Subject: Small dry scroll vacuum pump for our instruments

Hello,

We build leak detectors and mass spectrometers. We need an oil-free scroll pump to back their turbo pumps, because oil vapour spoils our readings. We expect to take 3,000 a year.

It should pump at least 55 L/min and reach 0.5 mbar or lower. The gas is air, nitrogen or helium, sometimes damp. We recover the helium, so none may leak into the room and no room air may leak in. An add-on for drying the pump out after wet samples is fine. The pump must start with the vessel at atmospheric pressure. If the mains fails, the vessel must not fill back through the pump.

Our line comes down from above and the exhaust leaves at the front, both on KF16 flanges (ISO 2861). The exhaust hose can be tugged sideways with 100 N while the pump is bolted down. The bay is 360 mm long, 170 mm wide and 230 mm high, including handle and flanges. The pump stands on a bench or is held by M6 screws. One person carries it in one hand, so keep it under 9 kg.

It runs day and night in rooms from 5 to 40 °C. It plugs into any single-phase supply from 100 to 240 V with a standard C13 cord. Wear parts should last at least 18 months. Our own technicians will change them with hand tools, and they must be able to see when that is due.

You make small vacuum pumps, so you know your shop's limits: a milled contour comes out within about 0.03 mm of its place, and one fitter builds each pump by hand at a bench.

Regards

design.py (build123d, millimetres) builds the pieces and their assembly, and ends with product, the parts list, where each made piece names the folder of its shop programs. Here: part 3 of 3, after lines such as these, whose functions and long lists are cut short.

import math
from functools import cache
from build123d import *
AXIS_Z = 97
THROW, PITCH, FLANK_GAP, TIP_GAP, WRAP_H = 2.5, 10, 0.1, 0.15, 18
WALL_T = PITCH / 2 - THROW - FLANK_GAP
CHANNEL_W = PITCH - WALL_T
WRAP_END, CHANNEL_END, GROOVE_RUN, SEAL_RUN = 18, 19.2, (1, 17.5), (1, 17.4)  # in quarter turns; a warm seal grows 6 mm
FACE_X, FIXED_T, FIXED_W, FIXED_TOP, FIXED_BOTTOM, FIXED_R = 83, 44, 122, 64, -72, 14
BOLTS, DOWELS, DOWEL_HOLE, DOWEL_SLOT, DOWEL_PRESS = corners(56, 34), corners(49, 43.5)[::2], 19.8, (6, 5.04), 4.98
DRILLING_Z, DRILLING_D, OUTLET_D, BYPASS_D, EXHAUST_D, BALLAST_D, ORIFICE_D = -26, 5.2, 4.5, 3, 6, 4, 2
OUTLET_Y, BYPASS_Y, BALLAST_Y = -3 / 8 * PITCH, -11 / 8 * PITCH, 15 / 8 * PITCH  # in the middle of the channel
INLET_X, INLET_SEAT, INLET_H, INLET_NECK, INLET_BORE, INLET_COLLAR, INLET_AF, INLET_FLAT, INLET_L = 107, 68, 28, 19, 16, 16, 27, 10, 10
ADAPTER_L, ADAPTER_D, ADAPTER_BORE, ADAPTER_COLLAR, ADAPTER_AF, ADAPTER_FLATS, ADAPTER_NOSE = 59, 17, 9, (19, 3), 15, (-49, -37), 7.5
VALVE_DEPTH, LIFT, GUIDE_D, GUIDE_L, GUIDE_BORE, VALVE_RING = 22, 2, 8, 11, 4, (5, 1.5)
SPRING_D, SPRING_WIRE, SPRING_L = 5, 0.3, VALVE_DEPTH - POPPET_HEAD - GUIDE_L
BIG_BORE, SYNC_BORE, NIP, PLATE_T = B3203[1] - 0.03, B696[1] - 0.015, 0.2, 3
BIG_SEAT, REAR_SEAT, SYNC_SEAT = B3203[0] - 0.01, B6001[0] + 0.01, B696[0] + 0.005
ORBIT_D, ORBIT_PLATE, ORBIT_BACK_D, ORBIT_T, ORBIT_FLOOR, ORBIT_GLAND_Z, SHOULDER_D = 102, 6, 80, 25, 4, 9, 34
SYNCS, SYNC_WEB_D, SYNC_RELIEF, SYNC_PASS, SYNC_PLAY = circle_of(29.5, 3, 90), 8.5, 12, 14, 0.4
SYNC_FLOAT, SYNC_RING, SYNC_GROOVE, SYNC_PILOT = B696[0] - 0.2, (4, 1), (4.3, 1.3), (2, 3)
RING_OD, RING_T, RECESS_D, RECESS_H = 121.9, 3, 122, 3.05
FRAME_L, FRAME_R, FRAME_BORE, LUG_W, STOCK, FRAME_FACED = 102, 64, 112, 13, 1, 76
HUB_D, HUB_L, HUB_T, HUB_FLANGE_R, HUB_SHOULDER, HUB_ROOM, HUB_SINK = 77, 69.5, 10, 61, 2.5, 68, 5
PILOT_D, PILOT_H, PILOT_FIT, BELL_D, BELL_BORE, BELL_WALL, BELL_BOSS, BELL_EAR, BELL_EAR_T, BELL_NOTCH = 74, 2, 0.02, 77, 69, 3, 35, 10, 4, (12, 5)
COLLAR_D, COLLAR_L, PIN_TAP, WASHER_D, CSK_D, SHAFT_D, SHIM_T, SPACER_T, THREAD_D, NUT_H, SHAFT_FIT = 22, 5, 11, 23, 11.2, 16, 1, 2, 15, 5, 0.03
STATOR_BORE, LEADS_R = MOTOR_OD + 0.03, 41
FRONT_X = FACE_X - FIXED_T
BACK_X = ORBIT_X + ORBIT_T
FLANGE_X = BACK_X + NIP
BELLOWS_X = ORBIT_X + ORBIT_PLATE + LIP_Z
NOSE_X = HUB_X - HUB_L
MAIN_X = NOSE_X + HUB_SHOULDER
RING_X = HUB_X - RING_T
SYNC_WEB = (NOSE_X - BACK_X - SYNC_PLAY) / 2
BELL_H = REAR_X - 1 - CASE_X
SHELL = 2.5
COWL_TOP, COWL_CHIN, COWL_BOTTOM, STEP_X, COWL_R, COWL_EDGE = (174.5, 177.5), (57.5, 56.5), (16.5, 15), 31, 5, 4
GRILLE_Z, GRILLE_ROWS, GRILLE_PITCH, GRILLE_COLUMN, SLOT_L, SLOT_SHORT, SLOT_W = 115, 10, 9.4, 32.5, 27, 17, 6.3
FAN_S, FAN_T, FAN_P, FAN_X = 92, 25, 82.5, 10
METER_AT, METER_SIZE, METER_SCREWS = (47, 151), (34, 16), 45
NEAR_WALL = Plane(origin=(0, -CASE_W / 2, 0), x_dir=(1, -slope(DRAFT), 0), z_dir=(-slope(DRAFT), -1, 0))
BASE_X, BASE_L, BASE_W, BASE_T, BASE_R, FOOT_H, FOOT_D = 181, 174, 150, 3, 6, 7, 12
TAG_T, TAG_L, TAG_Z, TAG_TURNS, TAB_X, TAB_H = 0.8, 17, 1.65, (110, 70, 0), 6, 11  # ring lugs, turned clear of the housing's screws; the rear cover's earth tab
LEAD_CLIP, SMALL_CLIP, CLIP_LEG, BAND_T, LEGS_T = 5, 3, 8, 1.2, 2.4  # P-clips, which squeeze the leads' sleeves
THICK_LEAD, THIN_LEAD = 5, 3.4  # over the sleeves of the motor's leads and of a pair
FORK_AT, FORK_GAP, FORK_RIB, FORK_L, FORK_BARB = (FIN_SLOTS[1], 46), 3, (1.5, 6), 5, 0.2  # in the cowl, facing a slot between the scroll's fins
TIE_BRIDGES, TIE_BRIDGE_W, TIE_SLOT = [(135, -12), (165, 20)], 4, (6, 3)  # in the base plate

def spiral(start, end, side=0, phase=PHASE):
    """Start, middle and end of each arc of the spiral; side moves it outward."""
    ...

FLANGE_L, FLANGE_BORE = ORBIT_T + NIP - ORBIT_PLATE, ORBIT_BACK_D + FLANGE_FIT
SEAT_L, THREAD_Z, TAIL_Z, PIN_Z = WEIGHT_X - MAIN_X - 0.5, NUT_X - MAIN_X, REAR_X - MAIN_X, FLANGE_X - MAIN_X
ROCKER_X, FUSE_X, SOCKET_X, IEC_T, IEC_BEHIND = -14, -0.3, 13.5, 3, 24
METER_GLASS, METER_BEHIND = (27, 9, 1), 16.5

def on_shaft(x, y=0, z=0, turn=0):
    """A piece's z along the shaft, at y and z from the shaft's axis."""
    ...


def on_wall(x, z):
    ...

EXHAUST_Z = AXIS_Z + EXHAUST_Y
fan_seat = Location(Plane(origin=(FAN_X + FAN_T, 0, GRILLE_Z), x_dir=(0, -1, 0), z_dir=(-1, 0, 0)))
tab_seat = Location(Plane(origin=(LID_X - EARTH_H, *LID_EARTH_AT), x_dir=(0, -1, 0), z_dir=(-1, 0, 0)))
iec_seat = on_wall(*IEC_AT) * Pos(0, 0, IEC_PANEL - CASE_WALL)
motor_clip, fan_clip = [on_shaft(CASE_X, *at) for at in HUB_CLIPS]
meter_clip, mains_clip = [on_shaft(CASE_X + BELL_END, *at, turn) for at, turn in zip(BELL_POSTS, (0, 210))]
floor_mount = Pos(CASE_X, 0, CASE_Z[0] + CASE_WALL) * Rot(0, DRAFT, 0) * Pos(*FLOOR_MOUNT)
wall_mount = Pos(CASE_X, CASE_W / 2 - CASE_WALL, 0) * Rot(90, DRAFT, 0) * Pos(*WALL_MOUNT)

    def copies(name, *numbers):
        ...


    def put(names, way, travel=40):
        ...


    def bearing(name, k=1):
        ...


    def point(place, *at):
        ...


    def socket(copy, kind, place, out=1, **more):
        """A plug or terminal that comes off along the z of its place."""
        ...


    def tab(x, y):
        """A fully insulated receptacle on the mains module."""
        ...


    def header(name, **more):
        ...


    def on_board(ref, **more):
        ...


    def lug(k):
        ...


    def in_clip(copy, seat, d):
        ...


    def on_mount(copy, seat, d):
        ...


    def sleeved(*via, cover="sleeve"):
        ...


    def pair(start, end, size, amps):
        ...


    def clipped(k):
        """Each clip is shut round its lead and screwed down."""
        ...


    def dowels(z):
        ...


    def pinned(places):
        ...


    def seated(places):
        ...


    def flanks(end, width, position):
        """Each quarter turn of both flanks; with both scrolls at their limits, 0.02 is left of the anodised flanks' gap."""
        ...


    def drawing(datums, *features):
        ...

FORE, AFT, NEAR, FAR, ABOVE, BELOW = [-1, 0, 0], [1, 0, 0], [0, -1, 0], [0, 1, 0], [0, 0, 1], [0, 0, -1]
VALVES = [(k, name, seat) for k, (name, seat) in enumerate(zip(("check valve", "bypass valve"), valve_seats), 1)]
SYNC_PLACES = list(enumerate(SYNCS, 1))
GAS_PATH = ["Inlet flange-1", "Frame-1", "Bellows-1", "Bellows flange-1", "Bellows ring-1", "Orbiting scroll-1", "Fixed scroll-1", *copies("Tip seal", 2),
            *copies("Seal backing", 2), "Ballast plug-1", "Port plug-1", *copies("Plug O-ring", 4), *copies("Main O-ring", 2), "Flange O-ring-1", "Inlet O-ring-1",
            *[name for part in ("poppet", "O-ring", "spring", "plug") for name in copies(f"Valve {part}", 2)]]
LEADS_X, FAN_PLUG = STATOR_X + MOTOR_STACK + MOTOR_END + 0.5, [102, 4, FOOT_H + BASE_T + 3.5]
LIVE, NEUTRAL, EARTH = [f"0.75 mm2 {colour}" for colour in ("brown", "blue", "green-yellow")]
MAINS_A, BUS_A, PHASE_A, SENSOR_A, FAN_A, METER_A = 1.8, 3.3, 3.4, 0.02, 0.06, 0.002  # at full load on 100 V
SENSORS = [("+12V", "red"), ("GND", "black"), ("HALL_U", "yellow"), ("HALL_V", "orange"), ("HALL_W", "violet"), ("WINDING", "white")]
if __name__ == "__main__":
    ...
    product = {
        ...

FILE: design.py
        "bodies": {
            "frame": ["Frame-1"],
            "crank": ["Crankshaft-1", *copies("Counterweight", 3), "Rotor sleeve-1", "Motor rotor-1", *copies("Crank bearing inner ring", 2),
                      "Rear bearing inner ring-1", "Crank washer-1", "Crank screw, thread lock-1", "Shim ring-1", *copies("Spacer ring", 2), "Long key-1", "Short key-1", "Shaft nut, thread lock-1"],
            "orbiter": ["Orbiting scroll-1", "Tip seal-2", "Seal backing-2", "Bellows flange-1", "Clamp plate-1", "Bellows-1", "Flange O-ring-1", "Crank bearing outer ring-1",
                        *copies("Sync bearing outer ring", 3), *copies("Flange screw, thread lock", 6)],
            **{f"sync {k}": [f"Sync crank-{k}", f"Sync O-ring-{k}", *copies("Sync bearing inner ring", k, k + 3)] for k, _ in SYNC_PLACES},
            **{f"poppet {k}": [f"Valve poppet-{k}", f"Valve O-ring-{k}"] for k, _, _ in VALVES}, "fan": ["Fan rotor-1"], "rocker": ["Rocker-1"],
        },
        "joins": [
            ["Bellows-1", "Bellows flange-1", "weld"],  # laser welded, and likewise at its other end to the bellows ring, which lies in another body
            ["Motor rotor-1", "Rotor sleeve-1", "glue"], *[[f"Tip seal-{k}", f"Seal backing-{k}", "glue"] for k in (1, 2)],
            ["Mains module-1", "Drive housing-1", "snap"], *[[name, "Drive housing-1", "glue"] for name in copies("Tie mount", 2)], ["Rear bearing inner ring-1", "Crankshaft-1", "press"],
            *[[f"Sync bearing inner ring-{k}", f"Sync crank-{k}", "press"] for k, _ in SYNC_PLACES],
            ["Crank bearing outer ring-1", "Orbiting scroll-1", "press"], ["Crank bearing outer ring-2", "Hub-1", "press"],  # outer rings drop into seats warmed to 110 C
            *[[f"Sync bearing outer ring-{k + n}", seat, "press"] for k, _ in SYNC_PLACES for n, seat in ((0, "Orbiting scroll-1"), (3, "Hub-1"))],
            *[[name, "Frame-1", "press"] for name in (*copies("Dowel", 2), *copies("Hub dowel", 2))],
        ],
        "joints": [
            {"name": "crank", "type": "hinge", "on": "frame", "moves": "crank", "at": [MAIN_X + 9, 0, AXIS_Z], "axis": FORE},
            {"name": "orbit", "type": "hinge", "on": "crank", "moves": "orbiter", "at": [FLANGE_X - 9, 0, AXIS_Z + THROW], "axis": FORE},
            *[{"name": f"sync {k}", "type": "hinge", "on": "frame", "moves": f"sync {k}", "at": [NOSE_X + 2.5, y, AXIS_Z + z], "axis": FORE} for k, (y, z) in SYNC_PLACES],
            *[{"name": name, "type": "slide", "on": "frame", "moves": f"poppet {k}", "at": point(seat, 0, 0, GUIDE_L), "axis": way, "range": [0, LIFT]}
              for (k, name, seat), way in zip(VALVES, (BELOW, FORE))],
            {"name": "fan", "type": "hinge", "on": "frame", "moves": "fan", "at": [FAN_X + FAN_T, 0, GRILLE_Z], "axis": FORE},
            {"name": "switch", "type": "hinge", "on": "frame", "moves": "rocker", "at": point(iec_seat, ROCKER_X, 0, IEC_T - 1),
             "axis": list(NEAR_WALL.x_dir), "range": [0, 18], "holds_by": ["Rocker-1", "Mains module-1"]},
        ],
        "stops": [{"joint": name, "at": at, "between": [f"Valve poppet-{k}", other]} for k, name, _ in VALVES for at, other in ((0, "Fixed scroll-1"), (LIFT, f"Valve plug-{k}"))],
        "loops": [{"between": [f"sync {k}", "orbiter"], "at": [BACK_X - 2.5, y, AXIS_Z + THROW + z], "axis": FORE} for k, (y, z) in SYNC_PLACES],
        "springs": [
            *[{"copy": f"Valve spring-{k}", "from": ["frame", point(seat, 0, 0, GUIDE_L)], "to": [f"poppet {k}", point(seat, 0, 0, GUIDE_L + SPRING_L)]} for k, _, seat in VALVES],
            {"copy": "Bellows-1", "from": ["orbiter", [BELLOWS_X, 0, AXIS_Z + THROW]], "to": ["frame", [RING_X, 0, AXIS_Z + THROW]]},
        ],
        "harnesses": [  # with slack, so that the rear cover and the cowl come 60 away to be plugged and unplugged
            # mains: inlet and fuse, two-pole switch, power supply; it keeps to the near side, and each earth wire has a screw of its own
            *[{"name": f"{name} link", "after": "Mains module-1", "ends": {"inlet": tab(SOCKET_X - 2, 7 * s), "switch": tab(ROCKER_X + 3.5, 4 * s)},
               "runs": [["inlet", 40, "switch"]], "wires": [[net, "inlet.1", "switch.1", size, MAINS_A]]}
              for name, net, size, s in (("Live", "L_FUSED", LIVE, 1), ("Neutral", "N_IN", NEUTRAL, -1))],
            {"name": "Inlet earth", "after": "Earth screw-1", "ends": {"inlet": tab(SOCKET_X + 2, 0), "housing": lug(1)},
             "runs": [["inlet", 80, [256, 9, 40], [236, 19, 48], [213, 24, 54], "housing"]], "wires": [["PE", "inlet.1", "housing.1", EARTH]]},
            {"name": "Mains lead", "after": "Earth screw-2",
             "ends": {"live": tab(ROCKER_X - 3.5, 4), "neutral": tab(ROCKER_X - 3.5, -4), "housing": lug(2), "supply": header("mains", keyed="the only five-way plug; ways 2 and 4 stay empty")},
             "holds": {"pair": {"at": [238, -6, 60], "along": [0.3, -0.9, 0.2]}, "clip": in_clip("Lead clip-2", mains_clip, LEAD_CLIP)},
             "runs": [["live", 30, [230, 4, 51], "pair"], ["neutral", 46, [227, 9, 47], "pair"], sleeved("pair", 36, "clip"), ["housing", 62, [213, -25, 55], [236, -26, 60], "clip"],
                      sleeved("clip", 95, [240, -40, 101], [226, -37, 122], [238, -27, 132], "supply")],
             "wires": [["L", "live.1", "supply.1", LIVE, MAINS_A], ["N", "neutral.1", "supply.3", NEUTRAL, MAINS_A], ["PE", "housing.1", "supply.5", EARTH]]},
            {"name": "Cover earth", "after": "Earth screw-3", "ends": {"housing": lug(3), "cover": socket("Earth tab-1", "spade 6.3", tab_seat * Pos(TAB_X, 0, TAB_H) * Rot(0, 0, 90))},
             "runs": [["housing", 130, [211, 14, 141], [222, 32, 128], [238, 39, 125], [243, 31, 143], [248, 20, 161], "cover"]], "wires": [["PE", "housing.1", "cover.1", EARTH]]},
            # 48 V and signals: their slack lies on the far side
            {"name": "Supply lead", "after": "Supply screw, thread lock-1", "ends": {"supply": header("output"), "board": on_board("J1")},
             "runs": [{"via": ["supply", 65, [246, 25, 118], [250, 24, 97], "board"], "cover": "twisted"}], "wires": pair("supply", "board", "AWG18", BUS_A)},
            {"name": "Motor leads", "after": "Lead clip-1",
             "ends": {"stator": {"on": "Motor stator-1", "by": "lead", "at": [LEADS_X, 0, AXIS_Z - LEADS_R], "out": BELOW, "row": NEAR, "pitch": 1.1},
                      "phases": on_board("J2"), "sensors": on_board("J3")},
             "holds": {"clip": in_clip("Lead clip-1", motor_clip, LEAD_CLIP), "tie": on_mount("Tie mount-1", floor_mount, THICK_LEAD)},
             "runs": [["stator", 12.2, "clip"], sleeved("clip", 50, [203, 10, 25], "tie"),
                      sleeved("tie", 115, [241, 29, 28], [247, 36, 48], [258, 31, 57], [261, 20, 42], [260, 8, 30], "phases"),
                      sleeved("tie", 130, [246, 36, 20], [268, 38, 19], [274, 12, 17], [268, -14, 20], "sensors", cover="grey sleeve")],
             "wires": [*[[f"PHASE_{phase}", f"stator.{k}", f"phases.{k}", f"AWG18 PTFE {colour}", PHASE_A] for k, (phase, colour) in enumerate(zip("UVW", ("red", "white", "black")), 1)],
                       *[[net, f"stator.{k + 3}", f"sensors.{k}", f"AWG26 PTFE {colour}", SENSOR_A] for k, (net, colour) in enumerate(SENSORS, 1)]]},
            {"name": "Meter lead", "after": "Meter screw-1",
             "ends": {"meter": socket("Hour meter-1", "JST XH 2", on_wall(*METER_AT) * Pos(0, 0, -METER_BEHIND), -1), "board": on_board("J5")},
             "holds": {"clip": in_clip("Small clip-2", meter_clip, SMALL_CLIP)},
             "runs": [sleeved("meter", 60, [244, -4, 148], "clip", 115, [249, 11, 90], [258, 5, 70], [262, -12, 72], [264, -22, 87], "board")],
             "wires": pair("meter", "board", "AWG24", METER_A)},
            # the fan's latching plug lies at the base plate's front edge, and swings out with the cowl when the tip seals are changed
            {"name": "Fan extension", "after": "Foot nut-1",
             "ends": {"socket": {"by": "JST SM 2", "at": FAN_PLUG, "out": NEAR, "row": AFT, "mates": "Fan lead.plug"}, "board": on_board("J4")},
             "holds": {**{f"tie {k}": {"tie": "Base plate-1", "at": [x, y, FOOT_H + BASE_T + THIN_LEAD / 2], "along": AFT} for k, (x, y) in enumerate(TIE_BRIDGES, 1)},
                       "clip": in_clip("Small clip-1", fan_clip, SMALL_CLIP), "tie 3": on_mount("Tie mount-2", wall_mount, THIN_LEAD)},
             "runs": [sleeved("socket", 43, [111, -21, 13], "tie 1", 50, "tie 2", 52, [188, 20, 22], "clip", 50, [205, 25, 61], "tie 3", 120, [243, 41, 69], [254, 39, 84], [266, 41, 68], [266, 38, 40], "board")],
             "wires": pair("board", "socket", "AWG24", FAN_A)},

            {"name": "Fan lead", "after": "Fan screw-1",
             "ends": {"fan": {"on": "Fan frame-1", "by": "lead", "at": point(fan_seat, 0, -FAN_S / 2, 1.5), "out": BELOW, "row": FAR},
                      "plug": {"by": "JST SM 2", "at": FAN_PLUG, "out": FAR, "row": AFT, "mates": "Fan extension.socket"}},
             "holds": {"fork": {"by": "Cowl-1", "at": [STEP_X + SHELL + THIN_LEAD / 2, *FORK_AT], "along": BELOW}},
             "runs": [sleeved("fan", 41, [35, 14, 60], "fork", 106, [38, 27, 24], [48, 28, 21], [64, 38, 21], [78, 33, 20], [92, 28, 16], "plug")], "wires": pair("plug", "fan", "AWG24", FAN_A)},
        ],
        "order": [
            put("Frame-1", ABOVE),
            put(copies("Dowel", 2), FORE), put("Main O-ring-2", AFT),
            {"group": "bellows", "steps": [put("Bellows flange-1", AFT), put("Bellows-1", AFT), put("Bellows ring-1", AFT)]},
            {"group": "crank", "steps": [put("Crankshaft-1", AFT), put(bearing("Crank"), FORE), put("Crank washer-1", FORE), put("Crank screw, thread lock-1", FORE)]},
            *[{"group": f"sync {k}", "steps": [put(f"Sync crank-{k}", AFT), put(bearing("Sync", k), FORE), put(f"Sync O-ring-{k}", AFT)]} for k, _ in SYNC_PLACES],
            {"group": "hub", "steps": [put("Hub-1", AFT), put(bearing("Crank", 2), AFT, 90), put("Bearing plate-1", AFT, 90), put(copies("Plate screw, thread lock", 3), FORE),
                                       *[put(bearing("Sync", k), FORE) for k in (4, 5, 6)]]},
            {"group": "rotor", "steps": [put("Rotor sleeve-1", AFT), put("Motor rotor-1", AFT)]},
            {"group": "bell", "steps": [put("End bell-1", AFT), put("Wave washer-1", FORE, 60), put("Bell O-ring-1", FORE, 60)]},
            {"group": "cartridge", "steps": [
                put("Orbiting scroll-1", AFT), put("@crank", AFT), *[put(f"@sync {k}", AFT, 150) for k, _ in SYNC_PLACES], put("Flange O-ring-1", AFT, 160),
                put("@bellows", AFT, 160), {"put": ["Clamp plate-1"], "path": [[20, 0, 0], [0, 0, -1.2], [120, 0, 0]]}, put(copies("Flange screw, thread lock", 6), AFT, 150),
                put("Shim ring-1", AFT, 130),  # picked in steps of 0.05 to set the tip gap, from the heights of hub and scroll, each gauged alone under 690 N
                put("@hub", AFT, 130),  # it slides on by hand, while three rods lead the sync cranks in
                *[put(name, AFT, 110) for name in copies("Spacer ring", 2)], {"put": ["Long key-1"], "path": [[0, 0, -6], [100, 0, 0]]},
                *[put(name, AFT, 110) for name in copies("Counterweight", 2)], put("@rotor", AFT, 80), put("Motor stator-1", AFT, 80), put("Stator screw, thread lock-1", FAR),
                put("Short key-1", ABOVE), put("Counterweight-3", AFT), put("Shaft nut, thread lock-1", AFT),
                put(bearing("Rear"), AFT), put("@bell", AFT, 60), put(copies("Bell screw, thread lock", 3), AFT, 60)]},
            put("@cartridge", AFT, 140), put(copies("Hub screw, thread lock", 4), AFT, 70),
            *[{"group": f"seal {k}", "steps": [put(f"Tip seal-{k}", way), put(f"Seal backing-{k}", way)]} for k, way in ((1, FORE), (2, AFT))],
            put("@seal 2", FORE),
            *[{"group": name, "steps": [put(f"Valve plug-{k}", way), put(f"Plug O-ring-{k + 2}", way), put(f"Valve spring-{k}", way), put(f"Valve poppet-{k}", way), put(f"Valve O-ring-{k}", way)]}
              for (k, name, _), way in zip(VALVES, (ABOVE, AFT))],
            {"group": "fixed scroll", "steps": [
                put("Fixed scroll-1", FORE), put("@check valve", BELOW), put("@bypass valve", FORE), put("@seal 1", AFT), put("Main O-ring-1", AFT),
                put("Plug O-ring-1", ABOVE), put("Ballast plug-1", ABOVE)]},
            put("@fixed scroll", FORE), put(copies("Scroll screw", 4), FORE, 70),
            # the hub is shifted on its screws to the middle of the flanks' play, within 0.01; then it is reamed with the frame and pinned
            put(copies("Hub dowel", 2), AFT, 70), put("Plug O-ring-2", NEAR), put("Port plug-1", NEAR),
            put("Inlet O-ring-1", ABOVE), put("Inlet flange-1", ABOVE),
            {"group": "handle", "steps": [put("Handle-1", ABOVE), put("Handle plate-1", BELOW), put(copies("Handle screw, thread lock", 2), BELOW)]},
            put("@handle", ABOVE), put(copies("Handle plate screw, thread lock", 4), ABOVE),
            {"group": "base", "steps": [put("Base plate-1", BELOW), *[put([f"Foot stud-{k}", f"Foot rubber-{k}"], BELOW) for k in (1, 2, 3, 4)], put(copies("Foot nut", 4), ABOVE)]},
            put("@base", BELOW), put(copies("Base screw, thread lock", 4), BELOW),
            *clipped(1),  # motor leads and fan extension, on the hub; their plugs pass the housing's air window as it goes on
            put("Cover-1", AFT, 180),
            {"group": "housing", "steps": [
                put("Drive housing-1", AFT),
                {"put": ["Hour meter-1", "Meter glass-1"], "path": [list(NEAR_WALL.z_dir * -12), [90, 0, 0]]}, put(copies("Meter screw", 2), list(NEAR_WALL.z_dir)),
                *[put(f"Earth {name}-{k}", AFT, 110) for k in (1, 2, 3) for name in ("tag", "washer", "screw")],  # before the mains module, which hides one of them
                {"put": ["Tie mount-1"], "path": [[0, 0, 10], [100, 0, 0]]}, {"put": ["Tie mount-2"], "path": [[0, -10, 0], [100, 0, 0]]},
                put(["Mains module-1", "Rocker-1"], list(NEAR_WALL.z_dir), 60)]},
            put("@housing", AFT, 80), put(copies("Housing screw, thread lock", 4), AFT, 110), put(copies("Cover screw", 4), AFT, 130),
            {"group": "cowl", "steps": [put("Cowl-1", FORE), put(["Fan frame-1", "Fan rotor-1"], AFT, 100), put(copies("Fan screw", 4), AFT, 110)]},
            put("@cowl", FORE, 100), put(copies("Cowl screw, nylon patch", 4), FORE, 60),
            *clipped(2),  # mains lead and meter lead, on the end bell
            {"group": "rear cover", "steps": [put("Rear cover-1", AFT), put("Power supply-1", FORE), put("Inverter board-1", FORE), put(copies("Board screw, thread lock", 4), FORE),
                                              put(copies("Supply screw, thread lock", 4), FORE, 60),
                                              *[put(name, FORE) for name in ("Earth tab-1", "Earth washer-4", "Earth screw-4")]]},
            put("@rear cover", AFT), put(copies("Rear cover screw, thread lock", 4), AFT),
            put("Exhaust O-ring-1", FORE, 60), put("Exhaust adapter-1", FORE, 60),
        ],
        "show": [{"move": {"switch": 18}, "seconds": 0.6}, {"move": {"crank": 360, "fan": 360, "check valve": LIFT, "bypass valve": LIFT}, "seconds": 1.2},
                 {"move": {"crank": 1800, "fan": 1800, "bypass valve": 0}, "seconds": 3.6, "steady": True}, {"move": {"switch": 0, "check valve": 0}, "seconds": 0.6}],
        "tolerances": {
            "together": [["Frame", "Hub"]],
            "Frame": drawing([(0, 62, 0), *dowels(3)], *pinned(dowels(3)), {"at": [0, 62, FRAME_L], "place": 0.02}, {"at": [0, 60.5, FRAME_L - RECESS_H], "place": 0.02}),
            "Fixed scroll": drawing([(0, 62, 0), dowels(-3)[0]], *pinned(dowels(-3)[:1]), {"at": [0, BALLAST_Y + 3, -WRAP_H], "place": 0.02, "ra": 0.8}, *flanks(CHANNEL_END, CHANNEL_W, 0.035),
                                    {"at": [*(Vector(DOWELS[1]) + Vector(DOWELS[1]).normalized().rotate(Axis.Z, 90) * DOWEL_SLOT[1] / 2 + Vector(0, 0, -3))], "place": 0.016},
                                    {"at": [3.3, FIXED_BOTTOM + VALVE_DEPTH, DRILLING_Z], "place": 0.1, "ra": 0.8}, {"at": [3.3, BYPASS_Y, VALVE_DEPTH - FIXED_T], "place": 0.1, "ra": 0.8}),
            "Orbiting scroll": drawing([(24, 0, ORBIT_T), (0, BIG_BORE / 2, ORBIT_T - 8)], *seated([(x, y, ORBIT_T - 2) for x, y in [*SYNCS, (0, 0)]]), {"at": [0, 0, 0], "place": 0.02, "ra": 0.8},
                                       {"at": [*spiral(0, WRAP_END, 1)[-1][1]][:2] + [-WRAP_H], "place": 0.02}, *flanks(WRAP_END, WALL_T, 0.03), {"at": [0, ORBIT_BACK_D / 2, ORBIT_T - 5], "size": "h7"}),
            "Bellows flange": drawing([(0, 41, FLANGE_L), (0, 0, 10)], {"at": [0, FLANGE_BORE / 2, 10], "size": "H7", "ra": 0.8}, {"at": [0, 41, 0], "place": 0.03}),
            "Bellows ring": drawing([(0, 55, RING_T)], {"at": [0, 58, 0], "place": 0.02, "ra": 0.8}),
            "Hub": drawing([(0, 50, 0), (0, 0, 10 - HUB_L)], *seated([(x, y, 2 - HUB_L) for x, y in SYNCS] + [(0, 0, 10 - HUB_L)]),
                           {"at": [0, PILOT_D / 2, HUB_T - 1.5], "size": "H7", "position": 0.03}, {"at": [0, STATOR_BORE / 2, 2], "size": "H7"}),
            "Crankshaft": drawing([(0, -10, -SHIM_T), (0, BIG_SEAT / 2, 9)], {"at": [0, BIG_SEAT / 2, 9], "size": "js5"},
                                  {"at": [0, THROW + BIG_SEAT / 2, PIN_Z - 9], "size": "js5", "position": 0.01}),
            "Sync crank": drawing([(3.6, THROW, -SYNC_WEB), (0, THROW + SYNC_SEAT / 2, -SYNC_WEB - 2)], {"at": [0, THROW + SYNC_SEAT / 2, -SYNC_WEB - 2], "size": "js6"},
                                  {"at": [0, SYNC_FLOAT / 2, SYNC_WEB + 1], "size": "h8", "position": 0.04}),
            "End bell": drawing([(4, 43, 0), (0, PILOT_D / 2, -1)], {"at": [0, PILOT_D / 2, -1], "size": "js6"}, {"at": [0, 0, BELL_H + 2], "size": "H7", "position": 0.03}),
        },
        "spec": {
            "size": [325, 150, 222],
            "mates": [["Inlet flange-1", "KF16 flange", [INLET_X, 0, AXIS_Z + INLET_SEAT + INLET_H], ABOVE], ["Exhaust adapter-1", "KF16 flange", [FRONT_X - ADAPTER_L, 0, EXHAUST_Z], FORE]],
            "vacuum": GAS_PATH, "wetted": [*GAS_PATH, "Exhaust O-ring-1", "Exhaust adapter-1"], "meets": ["air", "N2", "He", "water vapour"],
            "mbar": 0.24, "range_c": [5, 40], "rpm": 3300, "volts": 230, "watts": 165, "grams": 8050,
            "loads": [{"joint": "crank", "newton_metres": 0.35}, {"on": "Handle-1", "newtons": 150, "way": ABOVE}],
            "flows": [  # one path, in two parts: closed pockets carry the gas from the channel's end to its middle
                {"of": "air", "bar": 1, "in": [INLET_X, 0, AXIS_Z + INLET_SEAT + INLET_H - 5], "out": point(on_shaft(FACE_X - WRAP_H / 2), *spiral(0, CHANNEL_END)[-1][2])},
                {"of": "air", "bar": 1, "in": [FACE_X - WRAP_H - 1, 0, AXIS_Z + OUTLET_Y], "out": [FRONT_X - ADAPTER_L + 5, 0, EXHAUST_Z],
                 "open": {"check valve": LIFT}, "shut": {"check valve": 0}}],
        },
    }
